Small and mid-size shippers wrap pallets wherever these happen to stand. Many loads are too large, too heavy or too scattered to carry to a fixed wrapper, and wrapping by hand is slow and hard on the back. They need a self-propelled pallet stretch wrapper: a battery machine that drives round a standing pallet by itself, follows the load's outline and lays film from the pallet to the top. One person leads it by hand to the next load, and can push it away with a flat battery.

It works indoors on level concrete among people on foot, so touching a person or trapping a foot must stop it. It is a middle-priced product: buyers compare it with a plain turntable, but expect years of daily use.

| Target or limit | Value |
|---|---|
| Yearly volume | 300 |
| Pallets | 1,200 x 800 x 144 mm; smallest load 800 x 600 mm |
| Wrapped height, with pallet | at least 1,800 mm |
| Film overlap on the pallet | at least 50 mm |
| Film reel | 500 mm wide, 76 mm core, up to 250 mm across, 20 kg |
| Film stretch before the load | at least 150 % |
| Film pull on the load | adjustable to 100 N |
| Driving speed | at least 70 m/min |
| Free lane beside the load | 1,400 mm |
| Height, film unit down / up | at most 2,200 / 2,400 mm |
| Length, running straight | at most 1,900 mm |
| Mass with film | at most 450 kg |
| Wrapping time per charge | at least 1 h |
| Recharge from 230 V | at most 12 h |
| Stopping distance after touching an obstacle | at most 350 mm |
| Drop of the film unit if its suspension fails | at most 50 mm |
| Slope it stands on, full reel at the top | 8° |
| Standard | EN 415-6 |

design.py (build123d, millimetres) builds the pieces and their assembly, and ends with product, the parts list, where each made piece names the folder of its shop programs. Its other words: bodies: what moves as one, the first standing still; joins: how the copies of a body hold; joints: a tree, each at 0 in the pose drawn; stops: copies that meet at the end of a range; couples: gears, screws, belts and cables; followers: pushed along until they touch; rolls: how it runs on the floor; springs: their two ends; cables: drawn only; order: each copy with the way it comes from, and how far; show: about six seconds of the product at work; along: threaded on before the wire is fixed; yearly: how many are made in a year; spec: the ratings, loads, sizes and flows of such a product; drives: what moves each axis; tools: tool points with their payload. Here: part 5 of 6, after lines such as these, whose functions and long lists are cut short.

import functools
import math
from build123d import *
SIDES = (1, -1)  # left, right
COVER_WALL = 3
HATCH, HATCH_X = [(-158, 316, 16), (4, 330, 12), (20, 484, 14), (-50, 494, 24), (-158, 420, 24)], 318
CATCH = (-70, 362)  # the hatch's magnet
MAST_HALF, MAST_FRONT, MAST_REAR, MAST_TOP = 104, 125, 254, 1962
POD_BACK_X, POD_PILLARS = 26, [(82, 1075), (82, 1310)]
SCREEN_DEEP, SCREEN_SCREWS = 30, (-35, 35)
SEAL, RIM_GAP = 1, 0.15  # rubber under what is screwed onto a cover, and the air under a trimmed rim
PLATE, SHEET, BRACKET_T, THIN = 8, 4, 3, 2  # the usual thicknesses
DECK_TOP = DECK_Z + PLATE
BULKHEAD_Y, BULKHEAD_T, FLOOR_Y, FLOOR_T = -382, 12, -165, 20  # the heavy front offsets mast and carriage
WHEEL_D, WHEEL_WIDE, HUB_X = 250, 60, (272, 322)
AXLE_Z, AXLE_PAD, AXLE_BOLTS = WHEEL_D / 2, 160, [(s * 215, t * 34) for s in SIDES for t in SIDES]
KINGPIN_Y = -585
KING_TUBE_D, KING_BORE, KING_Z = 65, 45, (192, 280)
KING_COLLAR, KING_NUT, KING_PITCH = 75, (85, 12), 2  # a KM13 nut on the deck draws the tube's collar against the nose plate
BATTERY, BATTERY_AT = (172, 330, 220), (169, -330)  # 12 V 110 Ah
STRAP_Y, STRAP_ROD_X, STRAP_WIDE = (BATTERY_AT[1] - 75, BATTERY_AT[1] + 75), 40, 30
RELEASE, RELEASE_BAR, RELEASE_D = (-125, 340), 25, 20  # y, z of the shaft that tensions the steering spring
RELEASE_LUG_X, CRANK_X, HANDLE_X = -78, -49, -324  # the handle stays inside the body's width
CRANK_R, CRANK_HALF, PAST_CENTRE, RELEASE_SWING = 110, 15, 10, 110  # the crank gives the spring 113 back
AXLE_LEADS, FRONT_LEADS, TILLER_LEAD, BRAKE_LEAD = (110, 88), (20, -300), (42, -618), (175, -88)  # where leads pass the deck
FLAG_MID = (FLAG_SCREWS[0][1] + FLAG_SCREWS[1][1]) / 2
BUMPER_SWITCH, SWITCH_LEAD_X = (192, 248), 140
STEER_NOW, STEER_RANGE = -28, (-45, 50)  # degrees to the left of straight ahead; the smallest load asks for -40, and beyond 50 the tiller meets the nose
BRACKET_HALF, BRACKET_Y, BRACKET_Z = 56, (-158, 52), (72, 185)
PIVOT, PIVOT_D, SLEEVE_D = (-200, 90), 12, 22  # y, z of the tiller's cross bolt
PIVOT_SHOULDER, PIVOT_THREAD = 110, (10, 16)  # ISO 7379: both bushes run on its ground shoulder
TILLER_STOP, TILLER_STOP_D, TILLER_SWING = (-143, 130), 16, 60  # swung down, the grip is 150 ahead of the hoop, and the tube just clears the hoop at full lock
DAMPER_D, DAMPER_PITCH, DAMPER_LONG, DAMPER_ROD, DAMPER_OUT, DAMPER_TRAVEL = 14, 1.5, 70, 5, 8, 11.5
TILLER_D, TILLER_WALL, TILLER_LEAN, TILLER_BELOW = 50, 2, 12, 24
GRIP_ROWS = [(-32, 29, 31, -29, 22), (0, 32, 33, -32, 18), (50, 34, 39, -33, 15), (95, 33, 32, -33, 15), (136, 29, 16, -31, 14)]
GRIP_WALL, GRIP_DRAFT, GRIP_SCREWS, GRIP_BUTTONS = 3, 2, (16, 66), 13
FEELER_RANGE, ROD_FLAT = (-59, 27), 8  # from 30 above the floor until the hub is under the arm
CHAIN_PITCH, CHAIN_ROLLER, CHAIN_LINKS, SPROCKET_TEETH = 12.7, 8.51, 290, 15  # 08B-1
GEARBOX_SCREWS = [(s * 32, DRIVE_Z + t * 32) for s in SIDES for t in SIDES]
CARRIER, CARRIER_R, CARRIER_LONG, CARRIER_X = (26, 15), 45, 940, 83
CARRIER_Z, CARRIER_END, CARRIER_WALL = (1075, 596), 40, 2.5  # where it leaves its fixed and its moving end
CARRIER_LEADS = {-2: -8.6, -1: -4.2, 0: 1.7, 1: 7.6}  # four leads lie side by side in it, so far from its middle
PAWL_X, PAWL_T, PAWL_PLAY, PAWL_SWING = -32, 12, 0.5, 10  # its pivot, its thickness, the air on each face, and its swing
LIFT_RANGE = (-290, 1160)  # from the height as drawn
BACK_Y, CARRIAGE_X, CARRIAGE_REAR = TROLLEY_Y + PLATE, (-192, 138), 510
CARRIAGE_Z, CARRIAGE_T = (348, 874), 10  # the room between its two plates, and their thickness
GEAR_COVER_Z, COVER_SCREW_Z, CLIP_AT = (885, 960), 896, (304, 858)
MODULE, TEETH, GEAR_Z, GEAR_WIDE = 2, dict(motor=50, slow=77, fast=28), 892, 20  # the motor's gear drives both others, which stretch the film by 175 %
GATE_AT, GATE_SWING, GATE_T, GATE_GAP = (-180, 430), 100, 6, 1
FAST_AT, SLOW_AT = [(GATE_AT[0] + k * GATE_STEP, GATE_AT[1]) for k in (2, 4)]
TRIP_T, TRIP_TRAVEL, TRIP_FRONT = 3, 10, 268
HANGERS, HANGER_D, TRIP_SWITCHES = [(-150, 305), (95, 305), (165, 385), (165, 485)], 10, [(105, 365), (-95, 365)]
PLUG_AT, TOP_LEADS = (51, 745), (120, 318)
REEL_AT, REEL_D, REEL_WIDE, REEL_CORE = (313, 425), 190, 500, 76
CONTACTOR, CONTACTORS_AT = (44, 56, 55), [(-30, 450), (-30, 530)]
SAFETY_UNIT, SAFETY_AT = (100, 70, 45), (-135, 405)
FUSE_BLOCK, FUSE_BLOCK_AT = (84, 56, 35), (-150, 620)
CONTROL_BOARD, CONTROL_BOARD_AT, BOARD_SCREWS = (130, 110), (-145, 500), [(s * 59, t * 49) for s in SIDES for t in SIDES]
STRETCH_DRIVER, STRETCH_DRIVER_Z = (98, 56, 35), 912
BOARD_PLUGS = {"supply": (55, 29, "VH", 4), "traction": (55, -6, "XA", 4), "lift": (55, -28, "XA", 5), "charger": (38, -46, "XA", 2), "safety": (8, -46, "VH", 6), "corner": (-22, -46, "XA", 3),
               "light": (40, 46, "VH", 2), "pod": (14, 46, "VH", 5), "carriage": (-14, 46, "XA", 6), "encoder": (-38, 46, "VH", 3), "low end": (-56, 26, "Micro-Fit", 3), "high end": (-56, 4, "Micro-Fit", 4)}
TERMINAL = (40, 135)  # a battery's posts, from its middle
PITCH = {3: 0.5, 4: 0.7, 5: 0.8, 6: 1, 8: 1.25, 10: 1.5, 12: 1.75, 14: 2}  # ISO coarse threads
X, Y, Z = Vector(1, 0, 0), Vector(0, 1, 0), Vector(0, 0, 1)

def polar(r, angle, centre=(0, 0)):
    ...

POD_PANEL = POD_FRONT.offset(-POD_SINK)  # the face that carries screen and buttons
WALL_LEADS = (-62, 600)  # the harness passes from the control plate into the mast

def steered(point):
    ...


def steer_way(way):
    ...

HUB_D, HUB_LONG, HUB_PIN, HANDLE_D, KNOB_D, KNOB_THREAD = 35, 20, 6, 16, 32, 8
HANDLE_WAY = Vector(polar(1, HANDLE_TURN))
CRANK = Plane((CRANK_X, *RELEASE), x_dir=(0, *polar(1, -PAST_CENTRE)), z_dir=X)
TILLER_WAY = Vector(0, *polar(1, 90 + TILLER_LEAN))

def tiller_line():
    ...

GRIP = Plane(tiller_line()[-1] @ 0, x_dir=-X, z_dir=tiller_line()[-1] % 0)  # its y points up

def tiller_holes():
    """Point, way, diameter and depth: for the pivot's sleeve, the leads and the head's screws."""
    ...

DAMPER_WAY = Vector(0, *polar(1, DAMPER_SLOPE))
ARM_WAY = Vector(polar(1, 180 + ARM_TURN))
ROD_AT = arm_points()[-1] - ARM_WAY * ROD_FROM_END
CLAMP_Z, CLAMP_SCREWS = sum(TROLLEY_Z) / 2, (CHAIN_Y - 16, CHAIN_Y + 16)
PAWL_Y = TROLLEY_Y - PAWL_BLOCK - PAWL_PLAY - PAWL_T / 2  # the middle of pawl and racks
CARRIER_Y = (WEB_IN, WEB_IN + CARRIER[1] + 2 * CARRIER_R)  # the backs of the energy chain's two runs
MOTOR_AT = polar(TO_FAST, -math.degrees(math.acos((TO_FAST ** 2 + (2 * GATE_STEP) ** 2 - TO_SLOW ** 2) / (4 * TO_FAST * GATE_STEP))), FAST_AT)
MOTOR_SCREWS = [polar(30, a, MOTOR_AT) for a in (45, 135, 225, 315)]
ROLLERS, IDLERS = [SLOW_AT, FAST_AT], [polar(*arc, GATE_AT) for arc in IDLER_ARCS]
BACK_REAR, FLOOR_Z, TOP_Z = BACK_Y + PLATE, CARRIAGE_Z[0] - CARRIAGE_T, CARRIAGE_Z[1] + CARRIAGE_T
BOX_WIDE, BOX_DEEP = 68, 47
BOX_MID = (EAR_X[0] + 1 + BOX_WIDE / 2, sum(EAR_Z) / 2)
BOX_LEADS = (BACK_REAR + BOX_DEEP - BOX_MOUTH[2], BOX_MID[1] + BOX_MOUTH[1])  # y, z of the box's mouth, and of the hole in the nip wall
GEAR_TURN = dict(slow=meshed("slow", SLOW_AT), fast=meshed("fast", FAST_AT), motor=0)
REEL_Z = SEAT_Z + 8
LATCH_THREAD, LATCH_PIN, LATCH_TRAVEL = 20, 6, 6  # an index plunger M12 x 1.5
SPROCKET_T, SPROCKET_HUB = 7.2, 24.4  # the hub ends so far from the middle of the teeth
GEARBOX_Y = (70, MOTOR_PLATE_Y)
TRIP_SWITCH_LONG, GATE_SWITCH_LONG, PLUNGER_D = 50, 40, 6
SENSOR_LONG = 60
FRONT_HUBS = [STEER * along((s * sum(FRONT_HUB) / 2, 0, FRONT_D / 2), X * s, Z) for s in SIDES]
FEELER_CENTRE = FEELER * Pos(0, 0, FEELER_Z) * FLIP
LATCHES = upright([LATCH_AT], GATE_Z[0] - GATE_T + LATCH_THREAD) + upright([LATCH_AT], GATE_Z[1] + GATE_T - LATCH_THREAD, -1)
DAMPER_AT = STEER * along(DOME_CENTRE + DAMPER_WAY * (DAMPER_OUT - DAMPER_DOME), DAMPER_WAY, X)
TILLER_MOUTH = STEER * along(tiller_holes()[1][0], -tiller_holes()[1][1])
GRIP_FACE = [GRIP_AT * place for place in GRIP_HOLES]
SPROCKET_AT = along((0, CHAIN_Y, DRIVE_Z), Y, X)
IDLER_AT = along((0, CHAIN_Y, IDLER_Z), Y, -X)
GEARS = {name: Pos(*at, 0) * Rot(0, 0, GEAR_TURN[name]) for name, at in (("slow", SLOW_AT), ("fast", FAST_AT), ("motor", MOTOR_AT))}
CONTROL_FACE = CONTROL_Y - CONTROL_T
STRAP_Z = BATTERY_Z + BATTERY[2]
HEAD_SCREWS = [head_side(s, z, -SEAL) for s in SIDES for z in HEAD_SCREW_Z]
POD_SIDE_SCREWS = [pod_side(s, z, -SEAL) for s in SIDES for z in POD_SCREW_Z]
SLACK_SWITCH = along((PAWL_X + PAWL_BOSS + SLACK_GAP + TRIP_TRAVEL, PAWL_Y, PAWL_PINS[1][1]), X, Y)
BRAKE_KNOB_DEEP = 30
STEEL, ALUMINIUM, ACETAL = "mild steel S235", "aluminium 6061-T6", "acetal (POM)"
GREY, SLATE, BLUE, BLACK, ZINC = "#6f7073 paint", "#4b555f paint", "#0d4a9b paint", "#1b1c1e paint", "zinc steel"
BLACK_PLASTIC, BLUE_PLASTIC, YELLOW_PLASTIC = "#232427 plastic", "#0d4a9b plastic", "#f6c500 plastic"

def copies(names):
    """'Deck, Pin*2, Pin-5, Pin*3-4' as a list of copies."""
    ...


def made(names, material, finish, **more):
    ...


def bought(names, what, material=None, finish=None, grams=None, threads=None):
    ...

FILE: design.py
def thread(d, start, end, male=False, pitch=None):
    ends = [list(p) if isinstance(p, tuple) else [0, 0, p] for p in (start, end)]
    return {"male": male, "d": d, "pitch": pitch or PITCH[d], "from": ends[0], "to": ends[1]}


def standoff(name, d, length, stud, grams):
    return bought(name, f"male-female hexagon standoff M{d} x {length} + {stud}", "brass", "nickel", grams, [thread(d, 0, -stud, True), thread(d, length, length - 2 * d)])


def join(kind, some, others):
    """Each of some to the one other, or to the other of its own rank."""
    some, others = copies(some), copies(others)
    return [[a, others[k * len(others) // len(some)], kind] for k, a in enumerate(some)]


def put(names, way=Z, travel=60, **more):
    return {"put": [names] if names[0] == "@" else copies(names), "from": list(way), "travel": travel, **more}


def wind(names, *moves):
    """A way in of several moves, from the place outward."""
    return {"put": [names] if names[0] == "@" else copies(names), "path": [list(move) for move in moves]}


def first(names):
    return {"put": copies(names)}


def group(name, *steps):
    return {"group": name, "steps": list(steps)}


def hinge(name, on, at, axis, **more):
    return {"name": name, "type": "hinge", "on": on, "moves": name, "at": list(at), "axis": list(axis), **more}


ACROSS, AHEAD, ARM_OUT = steer_way(X), steer_way(-Y), steer_way(ARM_WAY)
GRIP_UP, GRIP_ON, PANEL_OUT = steer_way(GRIP.y_dir), Plane(GRIP_FACE[0]).z_dir, POD_PANEL.z_dir
HANDLE_OUT = CRANK.from_local_coords(HANDLE_WAY) - CRANK.origin
BUTTON_THREAD = [thread(22, -0.5, -13, True, 1.5)]
TRANSAXLE = "transaxle gear motor 24 V 500 W, 30:1, with differential and 6 N m spring brake with hand release and varistor, IP54"
LIFT_MOTOR = "worm gear motor 24 V 340 W, 100:1, self-locking, with pulse encoder, IP54"
STRETCH_MOTOR = "planetary gear motor 24 V 280 W, 10:1, IP54"
REAR_WHEEL, FRONT_WHEEL, FEELER_WHEEL = "drive wheel 250 x 60, keyed bore 25", "wheel 200 x 50 for 6004 bearings", "pneumatic wheel 300 x 90 for 6004 bearings"
IDLER, TOUCH_SCREEN, STOP = "idler sprocket 08B-1, 15 teeth, on a ball bearing, bore 12", "7 inch touch panel 24 V 8 W", "latching mushroom stop switch for a 22 hole, with yellow collar, 2 NC"
LATCH, TRIP_SWITCH = "index plunger M12 x 1.5, pin 6, with rest position", "plunger safety switch M12 x 1, 24 V, 2 NC, opens at 0.8 mm and 3 N, 11 mm of travel"
DAMPER = "hydraulic shock absorber M14 x 1.5, stroke 12.5, 20 J, with plastic cap"
CONNECTOR = "keyed circular connector 20 mm, 14 poles, 2 of them 25 A"
GROMMETS = {"Small grommet": 9, "Tiller grommet": 12, "Cap grommet": 14, "Lead grommet": 14, "Bulkhead grommet": 14, "Box grommet": 22, "Wide grommet": 26, "Mast grommet": 36, "Harness grommet": 40}

PIECES = {
    **made("Deck", STEEL, GREY, threads=[thread(8, (STRAP_ROD_X, y, 0), (STRAP_ROD_X, y, PLATE)) for y in STRAP_Y]),
    **made("Left skirt, Right skirt, Fork channel, Bulkhead, Floor plate, Rear wall, Gusset, Axle hanger, Nose plate, Inlet plate, Release plate, Release lug, Post, Catch post, Hood bridge, Battery tray", STEEL, GREY),
    **made("Left cheek, Right cheek, Bracket top, Cross bar, Front axle, Kingpin, Steering peg, Tiller tube, Pivot sleeve, Tiller lug, Handle loop, Arm foot, Inner arm, Arm elbow, Low arm, Arm crank, High arm, Arm spigot, Arm end", STEEL, SLATE),
    **made("Mast foot, Mast base, Mast, Mast lug, Hinge knuckle, Hinge eye, Motor plate, Housing lug, Cap lug, Tie bar, Lane strip, Tension lug", STEEL, BLUE),
    **made("Trolley plate, Chain arm, Carrier arm, Upper chain guard, Lower chain guard, Upper chain shield, Lower chain shield, Cap plate, Pod plate, Release shaft, Release handle, Battery strap", STEEL, BLACK),
    # The carriage is of light alloy, so that the machine stands at 10 degrees with a full reel at the top
    **made("Carriage back, Carriage floor, Carriage side, Nip wall, Carriage post, Carriage top, Upper gate arm, Lower gate arm", ALUMINIUM, BLACK),
    **made("Gear cover, Driver box, Gate sheet, Trip plate", "aluminium 5052-H32", BLACK),
    **made("Hoop clamp, Flag strap, Kingpin tube, Kingpin sleeve, Front spacer, Feeler spacer, Steering hub, Steering lever, Spring post, Release crank, Release hub, Wheel cap, Tensioner, Tensioner nut, Chain jaw, Jaw comb, Idler pin, Hanger pin, Cover bracket, Control plate, Screen clamp", STEEL, ZINC),
    **made("Roller tube, Lower stub, Upper stub", STEEL, "blackened steel"),
    **made("Reel spindle", "steel C45", ZINC),
    **made("Feeler rod", "steel C45", "blackened steel"),
    **made("Slow gear, Fast gear, Motor gear", "steel C45", "blackened steel"),
    **made("Bumper hoop, Bumper flag", "spring steel", BLACK),
    **made("Steering spring, Tiller spring, Drag spring", "spring steel", "steel"),
    **made("Idler roller, Sensing roller, Mandrel tube", ALUMINIUM, "aluminium"),
    **made("Slider, Skid, Reel seat, Mandrel bush", ACETAL, "black plastic"),
    **made("Drag washer", "phenolic laminate", "brown plastic"),
    **made("Roller sleeve", "rubber NBR", "black rubber"),
    **made("Switch head, Switch head base", "ABS", BLACK_PLASTIC),
    **made("Hood, Nose rim, Head housing, Pod, Pod back", "ABS", BLACK_PLASTIC),
    **made("Left panel, Right panel", "ABS", YELLOW_PLASTIC),
    **made("Left guard, Right guard, Hatch", "ABS", BLUE_PLASTIC),
    **made("Light cap", "PC", "#9fe8c4 plastic"),
    **made("Control board, Light board", "FR4", "green plastic"),
    **made("Damper lug", STEEL, SLATE),
    **made("Lower rack, Upper rack", "structural steel S355", BLUE),
    **made("Pawl block, Spring lug, Switch lug", STEEL, BLACK),
    **made("Pawl", "structural steel S355", BLACK),  # it meets the rack only in a fall, so both are left tough
    **made("Pawl pin", "steel C45", ZINC),
    **made("Pawl spring", "spring steel", "steel"),
    **bought("Transaxle", TRANSAXLE, "aluminium A380", "aluminium", 14500),
    **bought("Half shaft", TRANSAXLE, "steel C45", "steel", 550, [thread(12, HUB_X[1] - 0.5, HUB_X[1] - 28)]),
    **bought("Lift gearmotor", LIFT_MOTOR, "aluminium A380", "grey paint", 6200, [thread(6, (x, GEARBOX_Y[1], z), (x, GEARBOX_Y[1] - 14, z)) for x, z in GEARBOX_SCREWS]),
    **bought("Lift shaft", LIFT_MOTOR, "steel C45", "steel", 290, [thread(8, SPROCKET_T / 2 - 0.5, SPROCKET_T / 2 - 20)]),
    **bought("Stretch gearmotor", STRETCH_MOTOR, "steel", "black paint", 4300, [thread(5, *[(x - MOTOR_AT[0], y - MOTOR_AT[1], CARRIAGE_Z[1] - z) for z in (0, 12)]) for x, y in MOTOR_SCREWS]),
    **bought("Stretch shaft", STRETCH_MOTOR, "steel C45", "steel", 100, [thread(5, GEAR_Z + GEAR_WIDE - 0.5, GEAR_Z + GEAR_WIDE - 14)]),
    **bought("Rear rim", REAR_WHEEL, "cast iron", "#101011 paint", 5300),
    **bought("Rear tyre", REAR_WHEEL, "rubber", "#5a5654 rubber", 1150),
    **bought("Front rim", FRONT_WHEEL, "cast iron", "#101011 paint", 3600),
    **bought("Front tyre", FRONT_WHEEL, "rubber", "#4a4a4c rubber", 480),
    **bought("Feeler rim", FEELER_WHEEL, "PP", "#c9c9c6 plastic", 450),
    **bought("Feeler tyre", FEELER_WHEEL, "rubber", "black rubber", 1100),
    **bought("Drive sprocket", "chain wheel for 08B-1, 15 teeth, hub 45, keyed bore 20", "steel C45", "steel", 341),
    **bought("Idler sprocket", IDLER, "steel C45", "steel", 150),
    **bought("Idler race", IDLER, "steel", "steel", 55),
    **bought("Chain", f"roller chain 08B-1, simplex, {CHAIN_LINKS} pitches", "steel", "steel", 2550),
    **bought("Kingpin bearing inner, Kingpin bearing outer", "BEARING 6205"),
    **bought("Wheel bearing inner, Wheel bearing outer", "BEARING 6004"),
    **bought("Roller bearing inner, Roller bearing outer", "BEARING 6903"),
    **bought("Idler bearing inner, Idler bearing outer", "BEARING 6001"),
    **bought("Pivot bush", "flanged plain bush 12 x 14 x 12, flange 20, plastic", "PA6", "dark grey plastic", 1),
    **bought("Damper", DAMPER, "steel", "blackened steel", 60, [thread(DAMPER_D, 0.5, DAMPER_LONG - 0.5, True, DAMPER_PITCH)]),
    **bought("Damper rod", DAMPER, "stainless steel 304", "stainless steel", 4),
    **bought("Damper cap", DAMPER, ACETAL, "black plastic", 0.6),
    **bought("Gate bush", "flanged plain bush 8 x 10 x 5.5, flange 15, plastic", "PA6", "dark grey plastic", 0.3),
    **bought("Gate pin", "ISO2338 8x20"),
    **bought("Latch body", LATCH, "steel", "blackened steel", 21, [thread(12, -0.5, -LATCH_THREAD, True, 1.5)]),
    **bought("Latch pin", LATCH, "steel", "black plastic", 18),
    **bought("Kingpin nut", "slotted round nut KM13, M65 x 2", "steel", ZINC, 200, [thread(KING_TUBE_D, 0, KING_NUT[1], pitch=KING_PITCH)]),
    **bought("Carrier end", f"end bracket of an energy chain {CARRIER[1]} x {CARRIER[0]}, bend radius {CARRIER_R}, {CARRIER_LONG} long", "PA6", "black plastic", 6),
    **bought("Wheel key", "parallel key DIN6885 A 8 x 7 x 40", "steel C45", "bright steel", 17),
    **bought("Sprocket key", "parallel key DIN6885 A 6 x 6 x 20", "steel C45", "bright steel", 5),
    **bought("Kingpin key", "parallel key DIN6885 A 6 x 6 x 28", "steel C45", "bright steel", 7.5),
    **bought("Gear key", "parallel key DIN6885 A 5 x 5 x 16", "steel C45", "bright steel", 3),
    **bought("Hub pin", "slotted spring pin ISO 8752 6 x 35", "spring steel", "blackened steel", 5),
    **bought("Hinge pin", "slotted spring pin ISO 8752 10 x 120", "spring steel", "blackened steel", 46),
    **bought("Ball knob", "phenolic ball handle DIN 319 C 32 with a blind M8 thread", "bakelite", "black plastic", 22, [thread(KNOB_THREAD, -13, 2)]),
    **bought("Hatch magnet", "MAGNET 20x5"),
    **bought("Photocell screw", "ISO4762 M3x20"),
    **bought("Horn screw", "ISO4762 M3x6"),
    **bought("Unit screw, Screen screw", "ISO4762 M4x8"),
    **bought("Stretch driver screw", "ISO4762 M4x10"),
    **bought("Switch screw", "ISO4762 M4x25"),
    **bought("Earth screw", "ISO4762 M5x8"),
    **bought("Charger screw", "ISO4762 M5x10"),
    **bought("Gear screw", "ISO4762 M5x12"),
    **bought("Motor screw", "ISO4762 M5x20"),
    **bought("Gate stop", "ISO4762 M6x6"),
    **bought("Gearbox screw, Plate screw", "ISO4762 M6x20"),
    **bought("Slider screw", "ISO4762 M6x30"),
    **bought("Jaw screw", "ISO4762 M6x35"),
    **bought("Stop screw", "ISO4762 M8x12"),
    **bought("End screw, Arm screw, Carriage screw", "ISO4762 M8x16"),
    **bought("Skid screw", "ISO4762 M8x25"),
    **bought("Spring screw", "ISO4762 M8x45"),
    **bought("Tension screw", "ISO4017 M8x80"),
    **bought("Mast screw", "ISO4762 M10x25"),
    **bought("Wheel screw, Spindle screw", "ISO4762 M10x20", finish=ZINC),
    **bought("Axle screw", "ISO4762 M10x35"),
    **bought("Joint screw", "ISO4762 M10x30"),
    **bought("Idler screw", "ISO4762 M12x80"),
    **bought("Back screw", "ISO7380 M5x20"),
    **bought("Idler pin screw", "ISO10642 M6x16"),
    **bought("Post foot screw, Pawl screw", "ISO10642 M6x20"),
    **bought("Foot screw", "ISO10642 M10x25"),
    **bought("Board screw", "ISO7380 M3x6"),
    **bought("Inlet screw", "ISO7380 M3x10"),
    **bought("Chain guard screw, Shield screw, Carrier screw", "ISO7380 M4x6"),
    **bought("Box screw, Pod screw, Pod plate screw", "ISO7380 M4x8", finish=ZINC),
    **bought("Light cap screw", "ISO7380 M4x25"),
    **bought("Flag screw", "ISO7380 M5x8"),
    **bought("Guard screw", "ISO7380 M5x10"),
    **bought("Sill screw, Housing screw, Hanger screw, Clip screw", "ISO7380 M5x12", finish=ZINC),
    **bought("Gear cover screw", "ISO7380 M5x6", finish=ZINC),
    **bought("Hoop screw, Cap plate screw", "ISO7380 M6x12"),
    **bought("Hood screw", "ISO7380 M6x16"),
    **bought("Post screw", "ISO7380 M6x20"),
    **bought("Elbow screw", "ISO7380 M8x25"),
    **bought("Wheel bolt", "ISO4017 M12x25", finish=ZINC),
    **bought("Pivot bolt", "shoulder screw 12 x 110, M10, ISO 7379", "steel", ZINC, 122, [thread(PIVOT_THREAD[0], -PIVOT_SHOULDER - 3, -PIVOT_SHOULDER - PIVOT_THREAD[1], True)]),
    **bought("Clamp screw", "ISO4026 M10x30"),
    **bought("Grip screw", "ISO4762 M5x60"),
    **bought("Grip insert", "INSERT M5x6"),
    **bought("Striker", "ISO4017 M5x16"),
    **bought("Striker nut", "ISO4035 M5"),
    **bought("Strap rod", "ROD M8x250"),
    **bought("Spring nut, Stop nut, Rod nut", "ISO4032 M8"),
    **bought("Hood nut", "ISO4032 M6", finish="steel"),
    **bought("Mast nut", "ISO4032 M10", finish="steel"),
    **bought("Sensor nut", "ISO4035 M8x1"),
    **bought("Switch nut, Slack switch nut", "ISO4035 M12x1"),
    **bought("Latch nut", "ISO4035 M12x1.5"),
    **bought("Damper nut", "ISO4035 M14x1.5"),
    **bought("Clip nut", "ISO4032 M5"),
    **bought("Strap nut", "ISO7040 M8"),
    **bought("Joint nut, Axle nut", "ISO7040 M10"),
    **bought("Pivot nut", "ISO7040 M10", finish=ZINC),
    **bought("Pivot washer", "ISO7089 M10", finish=ZINC),
    **bought("Earth washer", "serrated washer DIN6798 A 5.3 x 10", "spring steel", ZINC, 0.3),
    **bought("Thrust washer", "plain washer ISO 7089, 21 x 37 x 3", "steel", ZINC, 17),
    **bought("Gear washer", "penny washer M5, 20 x 1.5", "steel", ZINC, 3.4),
    **bought("Hood washer", "large washer ISO7093 M6, 18 x 1.6", "steel", "blackened steel", 3),
    **bought("End washer, Skid washer", "large washer ISO7093 M8, 24 x 2", "steel", ZINC, 6),
    **bought("Spindle washer", "large washer ISO7093 M10, 30 x 2.5", "steel", ZINC, 12),
    **bought("Wheel washer", "large washer ISO7093 M12, 37 x 3", "steel", ZINC, 22),
    **bought("Plate spacer", "spacer sleeve 6.4 x 12 x 10", "aluminium", "aluminium", 2),
    **bought("Jaw spacer", "spacer sleeve 6.4 x 10 x 18, unplated", "steel", ZINC, 6.5),
    **bought("Cap spacer", "spacer sleeve 4.3 x 8 x 18", "aluminium", "aluminium", 2),
    **standoff("Board pillar", 3, 8, 6, 2),
    **standoff("Box pillar", 4, BOX_DEEP - THIN, 8, 16),
    **standoff("Pod pillar", 4, MAST_HALF - POD_BACK_X - COVER_WALL, 8, 25),
    **bought("Battery", "gel battery 12 V 110 Ah, M8 posts", "ABS", "dark grey plastic", 33000),
    **bought("Charger", "on-board charger 230 V to 24 V 15 A, class I, fused, with drive inhibit contact", "aluminium", "black paint", 1400),
    **bought("Mains inlet", "IEC appliance inlet C14, 10 A, screwed, 4.8 mm tabs", "PA6", "black plastic", 9),
    **bought("Inlet boot", "insulating boot for a C14 inlet", "TPE", "black rubber", 5),
    **bought("Fuse block", "blade fuse block, 4 separate ways of 25, 20, 20 and 3 A, with minus bus and cover", "PA6", "black plastic", 120),
    **bought("Terminal boot", "insulating boot for an M8 battery post", "TPE", "black rubber", 6),
    **bought("Isolator", "battery main switch 24 V 100 A, for a 22 hole, lockable", "PA6", "red plastic", 110, [thread(22, -4, 8.5, True, 1.5)]),
    **bought("Brake knob", "locking pull control M12 x 1 with Bowden cable", "PA6", "black plastic", 60, [thread(12, -0.5, -BRAKE_KNOB_DEEP + 6, True, 1)]),
    **bought("Safety controller", "programmable safety controller 24 V 3 W, 20 tested inputs, 2 safe outputs of 1 A, 4 signal outputs", "PC", "yellow plastic", 280),
    **bought("Trip switch, Slack switch", TRIP_SWITCH, "brass", "nickel", 32, [thread(12, 0.5, TRIP_SWITCH_LONG - 10, True, 1)]),
    **bought("Trip plunger, Slack plunger", TRIP_SWITCH, "stainless steel 304", "stainless steel", 5),
    **bought("Gate switch", "coded magnetic safety sensor M12 x 1, 24 V, 2 NO", "PA6", "red plastic", 14, [thread(12, 0, -GATE_SWITCH_LONG, True, 1)]),
    **bought("Gate magnet", "coded magnet 12 x 6 for a safety sensor", "PA6", "red plastic", 3),
    **bought("Load cell", "roller load cell 250 N with a journal of 12, 24 V, output 0 to 5 V", "stainless steel 304", "stainless steel", 120, [thread(6, 0, 14)]),
    **bought("Elbow gland", "elbow cable gland M12 x 1.5", "PA6", "black plastic", 8, [thread(12, 0, -8, True, 1.5)]),
    **bought("Cable clip", "nylon P clip 6, for M5", "PA6", "black plastic", 0.7),
    **bought("Main fuse", "DC fuse 63 A in its holder", "PA6", "black plastic", 70),
    **bought("Traction fuse", "DC fuse 35 A, slow, in its holder", "PA6", "black plastic", 70),
    **bought("Contactor", "DC contactor 24 V 80 A, with mirror contact, auxiliary NO contact and varistor", "PA6", "black plastic", 330),
    **bought("Traction driver", "DC motor controller 24 V 70 A with brake output", "aluminium", "aluminium", 650),
    **bought("Lift driver, Stretch driver", "DC motor controller 24 V 30 A with current control", "aluminium", "aluminium", 260),
    **bought("Bumper switch", "plunger limit switch 24 V, 2 NC, opens at 0.5 mm and 3.5 N, 5 mm overtravel", "PA6", "black plastic", 85),
    **bought("End sensor, Corner sensor", "inductive sensor M8 x 1, 60 long, range 4 mm, 24 V PNP", "stainless steel 304", "stainless steel", 18, [thread(8, 0, -SENSOR_LONG, True, 1)]),
    **bought("Photocell", "diffuse photocell 24 V PNP, 2 m", "ABS", "#1f6fd0 plastic", 25),
    **bought("Horn", "piezo horn 24 V 20 mA", "ABS", "black plastic", 25),
    **bought("Screen", TOUCH_SCREEN, "ABS", "#3a3b3e plastic", 560, [thread(4, (x, 0, -SCREEN_DEEP), (x, 0, 9 - SCREEN_DEEP)) for x in SCREEN_SCREWS]),
    **bought("Screen gasket", "gasket of a 7 inch touch panel, 1.2 thick and squeezed to 1", "rubber EPDM", "black rubber", 3),
    **bought("Button seal", "sealing washer 22 x 29, 1.2 thick and squeezed to 1", "rubber EPDM", "black rubber", 0.3),
    **bought("Housing seal", "sealing washer 5 x 10, 1.2 thick and squeezed to 1", "rubber EPDM", "black rubber", 0.1),
    **bought("Pod seal", "sealing washer 4 x 9, 1.2 thick and squeezed to 1", "rubber EPDM", "black rubber", 0.1),
    **{name: bought(name, f"push-in cable bush for a {d} hole", "rubber EPDM", "black rubber", d / 10)[name] for name, d in GROMMETS.items()},
    **bought("Tiller plug", "ribbed plug for tube 50 x 2, with a drain", "LDPE", "black plastic", 9),
    **bought("Screen glass", TOUCH_SCREEN, "glass", "#b9c6d2 plastic", 30),
    **bought("Halt button", "raised push button for a 22 hole, 24 V, 1 NC", "PA6", "red plastic", 35, BUTTON_THREAD),
    **bought("Start button", "flush push button for a 22 hole, 24 V, 1 NO", "PA6", "#14663f plastic", 35, BUTTON_THREAD),
    **bought("Key switch", "key selector switch 22 mm, 1 NO, 24 V 3 A", "PA6", "black plastic", 55, BUTTON_THREAD),
    **bought("Stop button", STOP, "PA6", "yellow plastic", 40, BUTTON_THREAD),
    **bought("Stop button head", STOP, "PA6", "red plastic", 14),
    **bought("Panel nut", "fixing ring M22 x 1.5", "PA6", "black plastic", 2, [thread(22, 0, 5.5, pitch=1.5)]),
    **bought("Drive button", "panel push button 12 mm, momentary, 2 NO", "PA6", "black plastic", 6, [thread(12, -0.5, -12, True, 0.75)]),
    **bought("Drive button nut", "fixing ring M12 x 0.75", "brass", "nickel", 2, [thread(12, 0, 3, pitch=0.75)]),
    **bought("Carriage socket", CONNECTOR, "zinc", "nickel", 25, [thread(20, -0.5, -18, True, 1)]),
    **bought("Carriage plug", CONNECTOR, "zinc", "nickel", 35),
    **bought("Socket nut", "fixing ring M20 x 1", "brass", "nickel", 7, [thread(20, 0, 5, pitch=1)]),
    "Film reel": {"bought": "stretch film reel 500 wide on a 76 core", "material": "LDPE", "finish": "#dcd9d0 plastic", "grams": 11000, "prop": True},
}

IDLER_ROLLERS, IDLER_PINS = copies("Idler roller*3, Sensing roller"), copies("Idler pin*7, Load cell")
BODIES = {
    "frame": "Deck",
    "left wheel": "Half shaft-1, Wheel key-1, Rear rim-1, Rear tyre-1, Wheel washer-1, Wheel bolt-1",
    "right wheel": "Half shaft-2, Wheel key-2, Rear rim-2, Rear tyre-2, Wheel washer-2, Wheel bolt-2",
    "steering": "Left cheek, Right cheek, Bracket top, Cross bar*2, Front axle, Kingpin, Kingpin bearing inner*2, Kingpin sleeve, Steering peg, Kingpin key, Steering hub, Steering lever, Spring post-1, End washer-1, End screw-1, "
                "Wheel bearing inner*4, Front spacer*2, Wheel cap*2, Wheel screw*2, Pivot bolt, Pivot washer, Pivot nut, Tiller spring, Damper lug, Damper, Damper nut, Arm foot, Arm screw*3, Inner arm, Arm elbow, Low arm, Arm crank, High arm, Arm spigot, Elbow screw, Arm end, Clamp screw",
    "left front wheel": "Front rim-1, Front tyre-1, Wheel bearing outer*2",
    "right front wheel": "Front rim-2, Front tyre-2, Wheel bearing outer*3-4",
    "tiller": "Tiller tube, Pivot sleeve, Tiller lug, Handle loop*2, Pivot bush*2, Spring screw, Spring nut, Tiller plug, Tiller grommet, Switch head, Switch head base, Grip screw*2, Grip insert*2, Drive button*2, Drive button nut*2",
    "damper rod": "Damper rod, Damper cap",
    "feeler rod": "Feeler rod, Wheel bearing inner*5-6, Feeler spacer, Wheel cap-3, Wheel screw-3",
    "feeler wheel": "Feeler rim, Feeler tyre, Wheel bearing outer*5-6",
    "release": "Release shaft, Release crank, Release hub, Hub pin, Release handle, Ball knob, Spring post-2",
    "hatch": "Hatch, Hatch magnet",
    "drive sprocket": "Lift shaft, Sprocket key, Drive sprocket, End washer-2, End screw-2",
    "idler sprocket": "Idler sprocket",
    "carriage": "Trolley plate, Slider*4, Slider screw*8, Pawl block, Pawl pin*2, Pawl screw*2, Spring lug, Pawl spring, Switch lug, Slack switch, Slack switch nut, "
                "Carrier arm, Carrier end-2, Carrier screw*3-4, Carriage back, Carriage screw*4, Carriage floor, Carriage side, Nip wall, "
                "Carriage post*2, Carriage top, Back screw*8, Post foot screw*2, Post screw*2, Roller bearing outer*4, Stretch gearmotor, Motor screw*4, Gate pin*2, Gate switch, Trip switch*2, Switch nut*3, Cover bracket*2, Gear cover, "
                "Gear cover screw*2, Cable clip, Clip screw, Clip nut, Stretch driver, Stretch driver screw*2, Box pillar*2, Driver box, Box grommet*2, Box screw*2, Photocell, Photocell screw*2, Horn, Horn screw*2, "
                "Carriage socket, Socket nut, Carriage plug, Small grommet*2, Reel spindle, Foot screw, Spindle screw, Drag washer, Thrust washer, Drag spring, Spindle washer",
    "pawl": "Pawl, Chain arm, Chain jaw, Jaw comb, Jaw spacer*2, Jaw screw*2",
    "slack plunger": "Slack plunger",
    "trip plate": "Trip plate, Hanger pin*4, Hanger screw*4",
    "left trip plunger": "Trip plunger-1",
    "right trip plunger": "Trip plunger-2",
    "gate": "Lower gate arm, Upper gate arm, Gate sheet, Gate bush*2, Gate stop, Gate magnet, Latch body*2, Latch nut*2, Idler bearing inner*8, Idler pin*7, Load cell, Idler pin screw*8",
    "lower latch": "Latch pin-1",
    "upper latch": "Latch pin-2",
    "stretch motor": "Stretch shaft, Gear key-3, Motor gear, Gear washer-3, Gear screw-3",
    **{f"{name.lower()} roller": f"Roller tube-{k}, Roller sleeve-{k}, Lower stub-{k}, Upper stub-{k}, Roller bearing inner-{k}, Roller bearing inner-{k + 2}, Gear key-{k}, {name} gear, Gear washer-{k}, Gear screw-{k}" for k, name in ((1, "Slow"), (2, "Fast"))},
    **{f"idler {k}": f"{roller}, Idler bearing outer-{k}, Idler bearing outer-{k + 4}" for k, roller in enumerate(IDLER_ROLLERS, 1)},
    "reel": "Reel seat, Mandrel tube, Mandrel bush, Film reel",
}

# Welds are MAG fillets, MIG on the carriage. The panels are bonded behind the hood's edge with methacrylate; the screws in shaft ends and the kingpin's nut are set with thread locker.
JOINS = [
    *join("weld", "Fork channel*2, Bulkhead, Rear wall, Gusset*2, Axle hanger*2, Nose plate, Inlet plate, Release plate, Release lug, Post*6, Battery tray*2", "Deck"),
    *join("weld", "Fork channel-1", "Nose plate"),
    *join("weld", "Gusset*2, Mast nut*6", "Rear wall"),
    *join("weld", "Hood nut*4", "Hood bridge"),
    *join("weld", "Floor plate, Left skirt, Right skirt", "Bulkhead"),
    *join("weld", "Left skirt, Right skirt", "Floor plate"),
    *join("weld", "Left skirt, Right skirt", "Fork channel-1"),
    *join("weld", "Left skirt, Right skirt", "Fork channel-2"),
    *join("weld", "Post*7-8", "Release lug"),
    *join("weld", "Catch post, Hood bridge", "Inlet plate, Rear wall"),
    *join("weld", "Left cheek, Right cheek, Kingpin, Steering peg", "Bracket top"),
    *join("weld", "Steering hub", "Steering lever"),
    *join("weld", "Cross bar*2, Front axle, Damper lug", "Left cheek"),
    *join("weld", "Cross bar*2, Front axle", "Right cheek"),
    *join("weld", "Spring post*2, Release hub, Release handle", "Steering lever, Release crank, Release crank, Release shaft"),
    *join("weld", "Pivot sleeve, Tiller lug, Handle loop*2", "Tiller tube"),
    *join("weld", "Inner arm, Arm spigot, Low arm, Arm crank, High arm, Arm end", "Arm foot, Arm elbow, Arm elbow, Low arm, Arm crank, High arm"),
    *join("weld", "Mast base, Mast lug*2, Hinge knuckle*2, Lane strip-1, Tension lug, Lower rack", "Mast foot"),
    *join("weld", "Mast lug*3-4, Hinge eye, Motor plate, Housing lug*4, Cap lug*2, Tie bar*3, Lane strip-2, Upper rack", "Mast"),
    *join("weld", "Pawl block, Spring lug, Switch lug, Carrier arm", "Trolley plate"),
    *join("weld", "Chain arm", "Pawl"),
    *join("weld", "Jaw comb, Jaw spacer*2", "Chain jaw"),
    *join("weld", "Carriage side, Nip wall", "Carriage back"),
    *join("weld", "Lower gate arm, Upper gate arm", "Gate sheet"),
    *join("press", "Lower stub*2, Upper stub*2", "Roller tube*2, Roller tube*2"),
    *join("overmould", "Roller sleeve*2", "Roller tube*2"),
    *join("press", "Gate bush*2, Gate pin*2", "Lower gate arm, Upper gate arm, Carriage floor, Carriage top"),
    *join("press", "Kingpin bearing outer*2", "Kingpin tube"),
    *join("press", "Wheel bearing outer*6", "Front rim*2, Feeler rim"),
    *join("press", "Roller bearing outer*2", "Carriage floor"),
    *join("press", "Roller bearing inner*4", "Lower stub*2, Upper stub*2"),
    *join("press", "Idler bearing outer*8", ", ".join(IDLER_ROLLERS * 2)),
    *join("press", "Idler bearing inner*8", ", ".join(IDLER_PINS)),
    *join("press", "Tiller plug, Tiller grommet, Cap grommet, Box grommet*2, Harness grommet", "Tiller tube, Tiller tube, Cap plate, Driver box, Nip wall, Control plate"),
    *join("press", "Mast grommet, Wide grommet*3, Lead grommet*2, Bulkhead grommet*2, Small grommet*2", "Mast foot, Deck, Deck, Pod plate, Deck, Deck, Bulkhead, Bulkhead, Carriage back, Carriage top"),
    *join("press", "Inlet boot, Grip insert*2", "Mains inlet, Switch head, Switch head"),
    *join("press", "Terminal boot*4", "Battery*2"),
    *join("press", "Pivot bush*2", "Pivot sleeve"),
    *join("press", "Reel seat, Mandrel bush", "Mandrel tube"),
    *join("press", "Hub pin, Hub pin, Hinge pin, Hinge pin", "Release hub, Release shaft, Hinge knuckle*2"),
    *join("glue", "Drag washer, Hatch magnet, Gate magnet, Kingpin nut", "Carriage floor, Hatch, Upper gate arm, Kingpin tube"),
    *join("glue", "Wheel bolt*2, Wheel screw*3, End screw*2", "Half shaft*2, Front axle, Front axle, Feeler rod, Kingpin, Lift shaft"),
    *join("glue", "Gear screw*3, Foot screw, Spindle screw", "Upper stub*2, Stretch shaft, Reel spindle, Reel spindle"),
    *join("glue", "Pawl screw*2", "Pawl pin*2"),
    *join("glue", "Left panel, Right panel", "Hood"),
    *join("glue", "Screen glass", "Screen"),
    *join("rests", "Film reel", "Reel seat"),
]

UNLATCHED = {"lower latch": LATCH_TRAVEL, "upper latch": LATCH_TRAVEL}
# The mast folds forward by 75 degrees only for shipping, with the hood off, the tiller down, both chains unhooked and four bolts out: it is listed as one with the frame
JOINTS = [
    *[hinge(f"{name} wheel", "frame", (s * sum(HUB_X) / 2, 0, AXLE_Z), X) for name, s in zip(("left", "right"), SIDES)],
    hinge("steering", "frame", (0, KINGPIN_Y, KING_Z[0]), Z, range=[a - STEER_NOW for a in STEER_RANGE], holds_by="load"),  # the spring holds the feeler against the pallet
    *[hinge(f"{name} front wheel", "steering", hub.position, ACROSS) for name, hub in zip(("left", "right"), FRONT_HUBS)],
    hinge("tiller", "steering", steered((0, *PIVOT)), ACROSS, range=[0, TILLER_SWING]),
    {"name": "damper rod", "type": "slide", "on": "steering", "moves": "damper rod", "at": list(DAMPER_AT.position), "axis": list(steer_way(-DAMPER_WAY)), "range": [0, DAMPER_TRAVEL]},
    {"name": "feeler height", "type": "slide", "on": "steering", "moves": "feeler rod", "at": list(steered(ROD_AT)), "axis": list(Z), "range": list(FEELER_RANGE), "holds_by": copies("Clamp screw, Feeler rod")},
    hinge("feeler wheel", "feeler rod", FEELER_CENTRE.position, Z),
    hinge("release", "frame", (RELEASE_LUG_X, *RELEASE), X, range=[0, RELEASE_SWING]),
    {"name": "hatch", "type": "slide", "on": "frame", "moves": "hatch", "at": [HATCH_X, *CATCH], "axis": list(X), "range": [0, 60], "loose": True},  # it sticks by its magnet, and is pulled off for charging
    {"name": "lift", "type": "slide", "on": "frame", "moves": "carriage", "at": [0, MAST_REAR, CLAMP_Z], "axis": list(Z), "range": list(LIFT_RANGE)},
    hinge("pawl", "carriage", (PAWL_X, PAWL_Y, CLAMP_Z), Y, range=[0, PAWL_SWING], holds_by="load"),  # the chain's pull holds it off the rack; its eye, slot and rubbing faces are masked and greased
    {"name": "slack plunger", "type": "slide", "on": "carriage", "moves": "slack plunger", "at": list(SLACK_SWITCH.position), "axis": list(X), "range": [0, TRIP_TRAVEL]},
    hinge("drive sprocket", "frame", SPROCKET_AT.position, Y),
    hinge("idler sprocket", "frame", IDLER_AT.position, Y),
    *[hinge(name, "carriage", (*at, GEAR_Z), Z) for name, at in (("stretch motor", MOTOR_AT), ("slow roller", SLOW_AT), ("fast roller", FAST_AT))],
    {"name": "trip plate", "type": "slide", "on": "carriage", "moves": "trip plate", "at": [*HANGERS[1], FLOOR_Z], "axis": list(Z), "range": [0, TRIP_TRAVEL], "holds_by": "load"},  # it hangs on its pins until it meets something
    *[{"name": f"{name} trip plunger", "type": "slide", "on": "carriage", "moves": f"{name} trip plunger", "at": [*at, FLOOR_Z], "axis": list(Z), "range": [0, TRIP_TRAVEL]} for name, at in zip(("left", "right"), TRIP_SWITCHES)],
    hinge("gate", "carriage", (*GATE_AT, CLAMP_Z), Z, range=[0, GATE_SWING], after=UNLATCHED),
    *[{"name": name, "type": "slide", "on": "gate", "moves": name, "at": list(place.position), "axis": list(Z * s), "range": [0, LATCH_TRAVEL], "holds_by": copies(f"Latch pin-{k}, Latch body-{k}")}
      for k, name, place, s in zip((1, 2), UNLATCHED, LATCHES, SIDES)],
    *[hinge(f"idler {k}", "gate", (*at, CLAMP_Z), Z) for k, at in enumerate(IDLERS, 1)],
    hinge("reel", "carriage", (*REEL_AT, REEL_Z), Z),
]

ORDER = [
    first("Deck"),
    put("Fork channel*2, Axle hanger*2", -Z), put("Nose plate, Bulkhead", -Z), put("Floor plate", -Z), put("Left skirt", X), put("Right skirt", -X), put("Rear wall", Y),
    put("Mast nut*6", -Y, 12), put("Gusset*2"), put("Inlet plate, Release plate, Release lug, Post*6"), put("Battery tray*2"),
    put("Post*7-8, Catch post", X, 20), put("Hood bridge", -Y), put("Hood nut*4", -Z, 40),
    put("Wide grommet*2, Lead grommet*2", Z, 20), put("Bulkhead grommet*2", -Y, 20), put("Kingpin tube", -Z, 120), put("Kingpin nut"),
    put("Kingpin bearing inner-1, Kingpin bearing outer-1", -Z), put("Kingpin sleeve", Z, 110), put("Kingpin bearing inner-2, Kingpin bearing outer-2"),
    put("Transaxle, Half shaft*2", -Z, 220), put("Axle screw*4", -Z, 40), put("Axle nut*4", Z, 25), put("Wheel key*2", Z, 12),
    *[step for k, s in enumerate(SIDES, 1) for step in (put(f"Rear rim-{k}, Rear tyre-{k}", X * s, 90), put(f"Wheel washer-{k}", X * s), put(f"Wheel bolt-{k}", X * s))],
    group("tiller", first("Tiller tube"), put("Pivot sleeve", ACROSS, 110), put("Tiller lug", -AHEAD), put("Handle loop-1", ACROSS), put("Handle loop-2", -ACROSS),
          put("Pivot bush-1", ACROSS), put("Pivot bush-2", -ACROSS), put("Spring screw", ACROSS), put("Spring nut", -ACROSS),
          put("Tiller plug", steer_way(-TILLER_WAY)), put("Tiller grommet", Plane(TILLER_MOUTH).z_dir, 20),
          group("buttons", first("Switch head base"), put("Drive button*2", GRIP_ON, 30), wind("Drive button nut*2", GRIP_ON * -19, GRIP_UP * 60)),
          group("head", first("Switch head"), put("Grip insert*2", -GRIP_UP, 40)),
          put("@buttons", -GRIP_UP), put("@head", GRIP_UP), put("Grip screw*2", -GRIP_UP, 70)),
    *[group(name, first(wheel), put(f"Wheel bearing inner-{k}, Wheel bearing outer-{k}", -way), put(spacer, way, 80), put(f"Wheel bearing inner-{k + 1}, Wheel bearing outer-{k + 1}", way))
      for name, wheel, spacer, k, way in (("left front wheel", "Front rim-1, Front tyre-1", "Front spacer-1", 1, ACROSS), ("right front wheel", "Front rim-2, Front tyre-2", "Front spacer-2", 3, -ACROSS),
                                          ("feeler wheel", "Feeler rim, Feeler tyre", "Feeler spacer", 5, -Z))],
    group("inner arm", first("Arm foot"), put("Inner arm", -ACROSS)),
    group("outer arm", first("Arm elbow"), put("Arm spigot", ACROSS), put("Low arm", ARM_OUT), put("Arm crank", ARM_OUT), put("High arm", ARM_OUT), put("Arm end", ARM_OUT)),
    group("steering", first("Bracket top"), put("Kingpin, Steering peg"), put("Right cheek", -Z), put("Cross bar*2", ACROSS), put("Left cheek", ACROSS), put("Front axle", ACROSS, 240),
          put("Damper lug", -Z, 80), put("Damper, Damper rod, Damper cap", steer_way(DAMPER_WAY), 90), put("Damper nut", steer_way(DAMPER_WAY)),
          put("@inner arm", -ACROSS), put("Arm screw*3", -ACROSS, 30), put("@left front wheel", ACROSS), put("@right front wheel", -ACROSS),
          put("Wheel cap-1", ACROSS), put("Wheel screw-1", ACROSS), put("Wheel cap-2", -ACROSS), put("Wheel screw-2", -ACROSS), put("Tiller spring", AHEAD, 260),
          put("@outer arm", -ACROSS, 90), put("Elbow screw")),
    put("@steering", -Z, 400),
    put("Bumper switch*2", -Y, 40), put("Switch screw*4", -Y, 40), put("Bumper hoop", -Y, 120),
    *[group(f"flag {k}", first(f"Bumper flag-{k}"), put(f"Striker nut-{2 * k - 1}", X * -s), put(f"Striker-{k}", X * -s), put(f"Striker nut-{2 * k}", X * s, 20)) for k, s in enumerate(SIDES, 1)],
    *[step for k, s in enumerate(SIDES, 1) for step in (put(f"Hoop clamp-{k}", X * -s, 15), put(f"Hoop screw*{2 * k - 1}-{2 * k}", X * -s, 20), put(f"@flag {k}", -Z, 130),
                                                        put(f"Flag strap-{k}", X * s), put(f"Flag screw*{2 * k - 1}-{2 * k}", X * -s, 20))],
    put("Kingpin key", ACROSS, 12),
    group("steering lever", first("Steering lever"), put("Steering hub, Spring post-1")),
    put("Corner sensor", Z, 70), put("Sensor nut-5"), put("Sensor nut-6", -Z, 30), put("@steering lever"), put("End washer-1"), put("End screw-1"),
    group("mast foot", first("Mast foot"), put("Mast base", -Z), put("Mast lug-1", X), put("Mast lug-2", -X), put("Hinge knuckle*2", -Y), put("Lane strip-1, Tension lug", Y, 20), wind("Lower rack", X * 50, Y * 60)),
    group("mast", first("Mast"), put("Mast lug-3", X), put("Mast lug-4", -X), put("Hinge eye, Housing lug*4", -Y), put("Tie bar*3", X), put("Lane strip-2", Y, 20), wind("Upper rack", X * 50, Y * 60), put("Motor plate", Z, 160), put("Cap lug*2"),
          put("@mast foot", -Z), put("Hinge pin", X, 130), put("Joint screw*4"), put("Joint nut*4", -Z),
          put("Tensioner", Y, 140), put("Tensioner nut", -Y), put("Idler race, Idler sprocket", Y, 110), put("Idler screw", Y, 150), put("Skid*2", -Z), put("Skid washer*2", -Z), put("Skid screw*2", -Z)),
    put("@mast", Y), put("Mast screw*6", Y, 140), put("Mast grommet", Y, 20),
    put("Carrier end-1", Z, 900), put("Carrier screw*2", Y, 140),
    group("pawl", first("Pawl"), put("Chain arm", -Y)),
    group("trolley", first("Trolley plate"), put("Pawl block, Carrier arm", -Y), put("Spring lug, Switch lug", -Y), put("Slack switch, Slack plunger", X, 40), wind("Slack switch nut", X * -23.5, Y * -60),
          put("Carrier end-2", -Y), put("Carrier screw*3-4", -Y), put("Slider*4", -Y), put("Slider screw*8", Y),
          put("Pawl spring", -X, 30), wind("@pawl", X * -12, Y * -60), put("Pawl pin*2", -Y), put("Pawl screw*2", Y)),
    put("@trolley", Z, 1600), put("Elbow gland", X, 20), put("Stop screw*4", Y), *[wind(f"Stop nut-{k}, Stop nut-{k + 2}", Y * -15, X * -30 * s, Y * 150) for k, s in enumerate(SIDES, 1)],
    put("End sensor*2", Y, 70), put("Sensor nut*2", Y, 30), wind("Sensor nut*3-4", Y * -50, X * 35, Y * 150),
    put("Lift gearmotor, Lift shaft", -Y, 110), put("Gearbox screw*4", Y, 130), put("Sprocket key", X, 12), put("Drive sprocket", Y, 110), put("End washer-2", Y, 90), put("End screw-2", Y, 90),
    put("Upper chain shield, Lower chain shield", Y, 140), put("Shield screw*4", Y, 140), put("Tension screw", Z, 90),
    {"put": ["Chain-1"], "in_place": "threaded"}, group("jaw", first("Chain jaw"), put("Jaw comb, Jaw spacer*2", X)),
    wind("@jaw", X * -13, Y * 150), put("Jaw screw*2", -X, 160),
    put("Upper chain guard, Lower chain guard", Y, 140), put("Chain guard screw*8", Y, 140),
    put("Plate spacer*4", -Y, 20),
    group("control plate", first("Control plate"), put("Traction driver, Lift driver, Contactor*2, Traction fuse, Fuse block, Safety controller, Board pillar*4, Harness grommet", -Y), put("Unit screw*14", -Y), put("Control board", -Y), put("Board screw*4", -Y)),
    put("@control plate", -Y, 60), put("Plate screw*4", -Y, 40), put("Mains inlet", X), put("Inlet screw*2", X),

    put("Inlet boot, Earth washer", -X, 30), put("Earth screw", -X, 30), put("Isolator", -X, 40), put("Panel nut-5, Brake knob", X, 40), put("Switch nut-4", -X, 30),
    put("Left guard", X, 110), put("Guard screw*2", X), put("Right guard", -X, 110), put("Guard screw*3-4", -X), put("Nose rim", -Y, 300), put("Sill screw*6"),
    group("crank", first("Release crank"), put("Release hub", -X), put("Spring post-2", X)),
    group("release", first("Release shaft"), put("Release handle", HANDLE_OUT), put("Ball knob", HANDLE_OUT)),
    put("@release", -X, 340), wind("@crank", X * 30, Z * 150, Y * -300, Z * 300), put("Hub pin", CRANK.y_dir, 40), put("Steering spring"), put("Charger", Z, 40), put("Charger screw*2"),
    put("Battery*2", Z, 100), put("Strap rod*2", Z, 60), put("Rod nut*2", Z, 250), put("Battery strap", Z, 40), put("Strap nut*2, Main fuse, Terminal boot*4", Z, 30), put("Unit screw*15-16", Z, 30),
    put("Head housing", -Y, 100), *[put(f"Housing {name}*{k + 1}-{k + 2}", HEAD_SCREWS[k][1]) for k in (0, 2) for name in ("seal", "screw")],
    put("Cap plate"), put("Cap plate screw*2, Board pillar*5-6, Cap spacer*4, Cap grommet"), put("Light board"), put("Board screw*5-6"), put("Light cap"), put("Light cap screw*4"),
    put("Pod plate", X), put("Pod plate screw*4, Wide grommet-3", X), put("Pod pillar*2", -X), put("Pod back", -X, 90), put("Pod screw*5-6", -X),
    group("pod", first("Pod"), put("Screen gasket, Button seal*4", PANEL_OUT), put("Screen, Screen glass", PANEL_OUT), put("Screen clamp", -PANEL_OUT, 120), put("Screen screw*2", -PANEL_OUT),
          put("Halt button, Start button, Key switch", PANEL_OUT), put("Stop button, Stop button head", PANEL_OUT), put("Panel nut*4", -PANEL_OUT)),
    put("@pod", X), *[put(f"Pod {name}*{k + 1}-{k + 2}", POD_SIDE_SCREWS[k][1]) for k in (0, 2) for name in ("seal", "screw")],
    group("hood", first("Hood"), put("Left panel", -X, 60), put("Right panel", X, 60)),
    wind("@hood", Z * 130, Y * -100, Z * 400), put("Hood washer*4"), put("Hood screw*4"),
    group("hatch", first("Hatch"), put("Hatch magnet", -X)), put("@hatch", X),
    put("@tiller", AHEAD, 90), put("Pivot bolt", -ACROSS, 140), put("Pivot washer", ACROSS, 30), put("Pivot nut", ACROSS, 30),
    group("feeler", first("Feeler rod"), put("@feeler wheel", -Z, 100), put("Wheel cap-3", -Z), put("Wheel screw-3", -Z)),
    put("@feeler", -Z, 170), put("Clamp screw", ARM_OUT),
    *[group(f"roller {k}", first(f"Roller tube-{k}"), put(f"Lower stub-{k}", -Z), put(f"Upper stub-{k}"), {"put": [f"Roller sleeve-{k}"], "in_place": "poured"},
            put(f"Roller bearing inner-{k + 2}, Roller bearing outer-{k + 2}")) for k in (1, 2)],
    group("carriage back", first("Carriage back"), put("Carriage side, Nip wall", Y), put("Box grommet-2", X, 10), put("Horn, Cable clip", -X), put("Horn screw*2", -X), put("Clip screw", X), put("Clip nut", -X),
          put("Carriage socket, Carriage plug", -Y), put("Socket nut", Y), put("Photocell", -Y), put("Photocell screw*2, Small grommet-1", -Y),
          put("Stretch driver, Box pillar*2", Y), put("Stretch driver screw*2", Y), put("Driver box", Y, 80), put("Box grommet-1", X, 10), put("Box screw*2", Y)),
    group("carriage top", first("Carriage top"), put("Stretch gearmotor, Stretch shaft", -Z), put("Motor screw*4, Gate switch, Small grommet-2"), put("Switch nut-3")),
    group("carriage", first("Carriage floor"), put("Roller bearing inner-1, Roller bearing outer-1"), put("Roller bearing inner-2, Roller bearing outer-2"),
          put("Trip switch-1, Trip plunger-1"), put("Trip switch-2, Trip plunger-2"), put("Switch nut*2, Carriage post*2, Reel spindle, Hanger pin*4"), put("Post foot screw*2, Foot screw", -Z),
          put("@carriage back", -Y, 160), put("Back screw*4", -Y), *[put(f"@roller {k}") for k in (1, 2)], put("@carriage top", Z, 280), put("Back screw*5-8", -Y), put("Cover bracket*2"), put("Post screw*2"),
          *[put(f"Gear key-{k}", (*polar(1, GEAR_TURN[name]), 0), 12) for k, name in enumerate(GEARS, 1)], put("Motor gear"), put("Slow gear, Fast gear"), put("Gear washer*3"), put("Gear screw*3")),
    put("@carriage", Y, 80), put("Carriage screw*4", Y, 30),
    *[group(f"idler {k}", first(roller), *[step for n, way in ((k, -Z), (k + 4, Z)) for step in (put(f"Idler bearing inner-{n}, Idler bearing outer-{n}", way), put(IDLER_PINS[n - 1], way))]) for k, roller in enumerate(IDLER_ROLLERS, 1)],
    group("gate", first("Gate sheet"), put("Lower gate arm", -Z), put("Upper gate arm"), put("Gate bush*2", -Z, 20), put("Gate magnet"),
          *[put(f"@idler {k}", -Y, 120) for k in (1, 2, 3, 4)], put("Idler pin screw*4", -Z), put("Idler pin screw*5-8")),
    put("@gate", Y, 150), put("Gate pin-1, Gate stop", -Z, 30), put("Gate pin-2", Z, 30),
    *[step for k, s in enumerate(SIDES, 1) for step in (put(f"Latch nut-{k}", Z * s, 30), put(f"Latch body-{k}, Latch pin-{k}", Z * s, 30))],
    put("Trip plate", -Z), put("Hanger screw*4", -Z), put("Gear cover", Z, 100), put("Gear cover screw-1", X), put("Gear cover screw-2", -X, 30),
    group("mandrel", first("Mandrel tube"), put("Reel seat", -Z), put("Mandrel bush")),
    put("Drag washer", Z, 500), put("@mandrel", Z, 500), put("Thrust washer"), put("Drag spring"), put("Spindle washer"), put("Spindle screw"), put("Film reel", Z, 520),
]

RED_LEAD, BLACK_LEAD, GREY_LEAD = "red rubber", "black rubber", "grey rubber"


def laid(body, d, corners):
    """The points and directions of a cable that runs through corners, with bends of four diameters."""
    corners = [Vector(c) for c in corners]
    legs = [b - a for a, b in zip(corners, corners[1:])]
    points = [(corners[0], legs[0])]
    for corner, a, b in zip(corners[1:], legs, legs[1:]):
        reach = min(4 * d * math.tan(math.radians(a.get_angle(b)) / 2), *[leg.length * (0.95 if leg in (legs[0], legs[-1]) else 0.49) for leg in (a, b)])
        points += [(corner - a.normalized() * reach, a), (corner + b.normalized() * reach, b)]
    return [[body, list(point), list(way.normalized())] for point, way in [*points, (corners[-1], legs[-1])]]


def cable(d, finish, *corners, on="frame", then=()):
    return {"d": d, "finish": finish, "through": [*laid(on, d, corners), *then]}


def from_board(plug, y=40):
    x, z = (a + b for a, b in zip(BOARD_PLUGS[plug], CONTROL_BOARD_AT))
    return [(x, CONTROL_FACE - 9.6, z), (x, y, z)]


def from_safety(k, row, y=40):
    """Out of the safety controller's front, at one of its plugs."""
    x, z = SAFETY_AT[0] + 20 * k - 50, SAFETY_AT[1] + 24 * row
    return [(x, CONTROL_FACE - SAFETY_UNIT[2], z), (x, y, z)]


def from_contactor(k, dx, dz, y):
    x, z = CONTACTORS_AT[k][0] + dx, CONTACTORS_AT[k][1] + dz
    return [(x, CONTROL_FACE - CONTACTOR[2], z), (x, y, z)]


def up_mast(dx, dz, y, top):
    """Through the rear wall, and up a lane in the mast's front corner."""
    x, z = WALL_LEADS[0] + dx, WALL_LEADS[1] + dz
    return [(x, 40, z), (x, y, z), (x, y, top)]


def along_deck(start, x):
    return [*start, (x, 25, 370), (x, 25, DECK_TOP + 12)]


def post(side, end, up=0):
    return (side * (BATTERY_AT[0] + TERMINAL[0]), BATTERY_AT[1] + end * TERMINAL[1], STRAP_Z + 12 + up)


def from_block(way, y):
    """Out of the fuse block's cover, at one of its four ways."""
    x, z = FUSE_BLOCK_AT[0] + 20 * way - 50, FUSE_BLOCK_AT[1] + 15
    return [(x, CONTROL_FACE - FUSE_BLOCK[2], z), (x, y, z)]


def into_block(dx, y):
    x, z = FUSE_BLOCK_AT[0] + dx, FUSE_BLOCK_AT[1] - FUSE_BLOCK[1] / 2
    return [(x, y, z - 20), (x, 85, z - 20), (x, 85, z)]


def on_panel(at, depth):
    return POD_PANEL.from_local_coords((*at, SEAL - depth))


def bumper_lead(start, s):
    x, y, z = FRONT_LEADS[0] + 4 * s, FRONT_LEADS[1], FLAG_MID
    return cable(4, GREY_LEAD, *along_deck(start, x), (x, y, DECK_TOP + 12), (x, y, z), (s * SWITCH_LEAD_X, y - 30, z), (s * SWITCH_LEAD_X, BULKHEAD_Y - 12, z), (s * (BUMPER_SWITCH[0] - 12), BULKHEAD_Y - 12, z))


def to_nose(start, x, dx, dy, z):
    hole = (TILLER_LEAD[0] + dx, TILLER_LEAD[1] + dy)
    return [*along_deck(start, x), (x, -480, DECK_TOP + 12), (hole[0] + 6, -560, DECK_TOP + 16), (*hole, DECK_TOP + 16), (*hole, z)]


def handle_lead(s):
    mouth, inward = tiller_holes()[1][:2]
    line = [mouth - inward * 14, mouth + inward * TILLER_D / 2, *[edge @ (k / n) for edge, n in zip(tiller_line()[1:3], (7, 2)) for k in range(1, n)]]
    inside = [*[p + X * 2 * s for p in line], *[GRIP.from_local_coords((s * GRIP_BUTTONS, -12, at)) for at in (0, GRIP_ROWS[-1][0] - 22)]]
    loop = ["steering", list(steered((30 + 2 * s, -110, BRACKET_Z[1] + 20))), list(steer_way((-0.5, -1, 0)).normalized())]
    return cable(3, GREY_LEAD, *to_nose(from_safety(1.5 + s / 2, -1, 30), 6 + 2 * s, 2 * s, -2.5, 228), then=[loop, *laid("tiller", 3, map(steered, inside))])


def in_carrier(x):
    """The energy chain's two runs, with its bend where it lies at the lift's lower end"""
    front, rear = CARRIER_Y[0] + CARRIER[1] / 2, CARRIER_Y[1] - CARRIER[1] / 2
    z = (sum(CARRIER_Z) + LIFT_RANGE[0] + math.pi * CARRIER_R - CARRIER_LONG) / 2
    return [["frame", [x, front, z], [0, 0, -1]], ["frame", [x, front + CARRIER_R, z - CARRIER_R], [0, 1, 0]], ["frame", [x, rear, z], [0, 0, 1]], ["carriage", [x, rear, CARRIER_Z[1]], [0, 0, 1]]]


def carriage_lead(d, start, dx, dz, y, k, end=None):
    """Up the mast, across its web, and in place k through the energy chain to the carriage's plug, or to an end of its own."""
    x, front, rear, across = CARRIER_X + CARRIER_LEADS[k], CARRIER_Y[0] + 9, CARRIER_Y[1] - 9, 1170 + 8 * k
    end = end or [(PLUG_AT[0] + 3 * k, 218, 700 + 6 * k), (PLUG_AT[0] + 3 * k, 195, PLUG_AT[1]), (PLUG_AT[0] + 3 * k, BACK_Y - 48, PLUG_AT[1])]
    tail = [(x, rear, CARRIER_Z[1] + 10), (x, rear, 670 + 6 * k), *end]
    return cable(d, BLACK_LEAD, *start, *up_mast(dx, dz, y, across), (-30, front, across), (x, front, across), (x, front, CARRIER_Z[0]), then=[*in_carrier(x), *laid("carriage", d, tail)])


SOCKET_BACK, DRIVER_FOOT = (PLUG_AT[0], BACK_Y + 22, PLUG_AT[1]), STRETCH_DRIVER_Z - STRETCH_DRIVER[0] / 2
TO_SOCKET = [(PLUG_AT[0], 314, PLUG_AT[1]), SOCKET_BACK]


def in_box(dx, dy, dz):
    """From the carriage's socket through the nip wall and the side of the driver's box."""
    y, z = BOX_LEADS[0] + dy, BOX_LEADS[1] + dz
    return [*TO_SOCKET[::-1], (5, y, z), (BOX_MID[0] + dx, y, z)]


def from_cover(s):
    """Down from under the gear cover, and through the clip."""
    x, y = CARRIAGE_X[1] - SHEET - 4.2, TOP_LEADS[1] + 1.4 * s
    return [(TOP_LEADS[0], y, TOP_Z + 18), (TOP_LEADS[0], y, CARRIAGE_Z[1] - 4), (x, y, CLIP_AT[1] + 8), (x, y, CLIP_AT[1] - 10), (100, 306, 825), (PLUG_AT[0], 314, 775), *TO_SOCKET]


def trip_lead(at):
    x, z = math.copysign(118, at[0]), FLOOR_Z + TRIP_SWITCH_LONG
    return cable(4, GREY_LEAD, (*at, z), (*at, z + 25), (x, 290, z + 45), (x, 290, 700), (PLUG_AT[0], 314, 715), *TO_SOCKET, on="carriage")
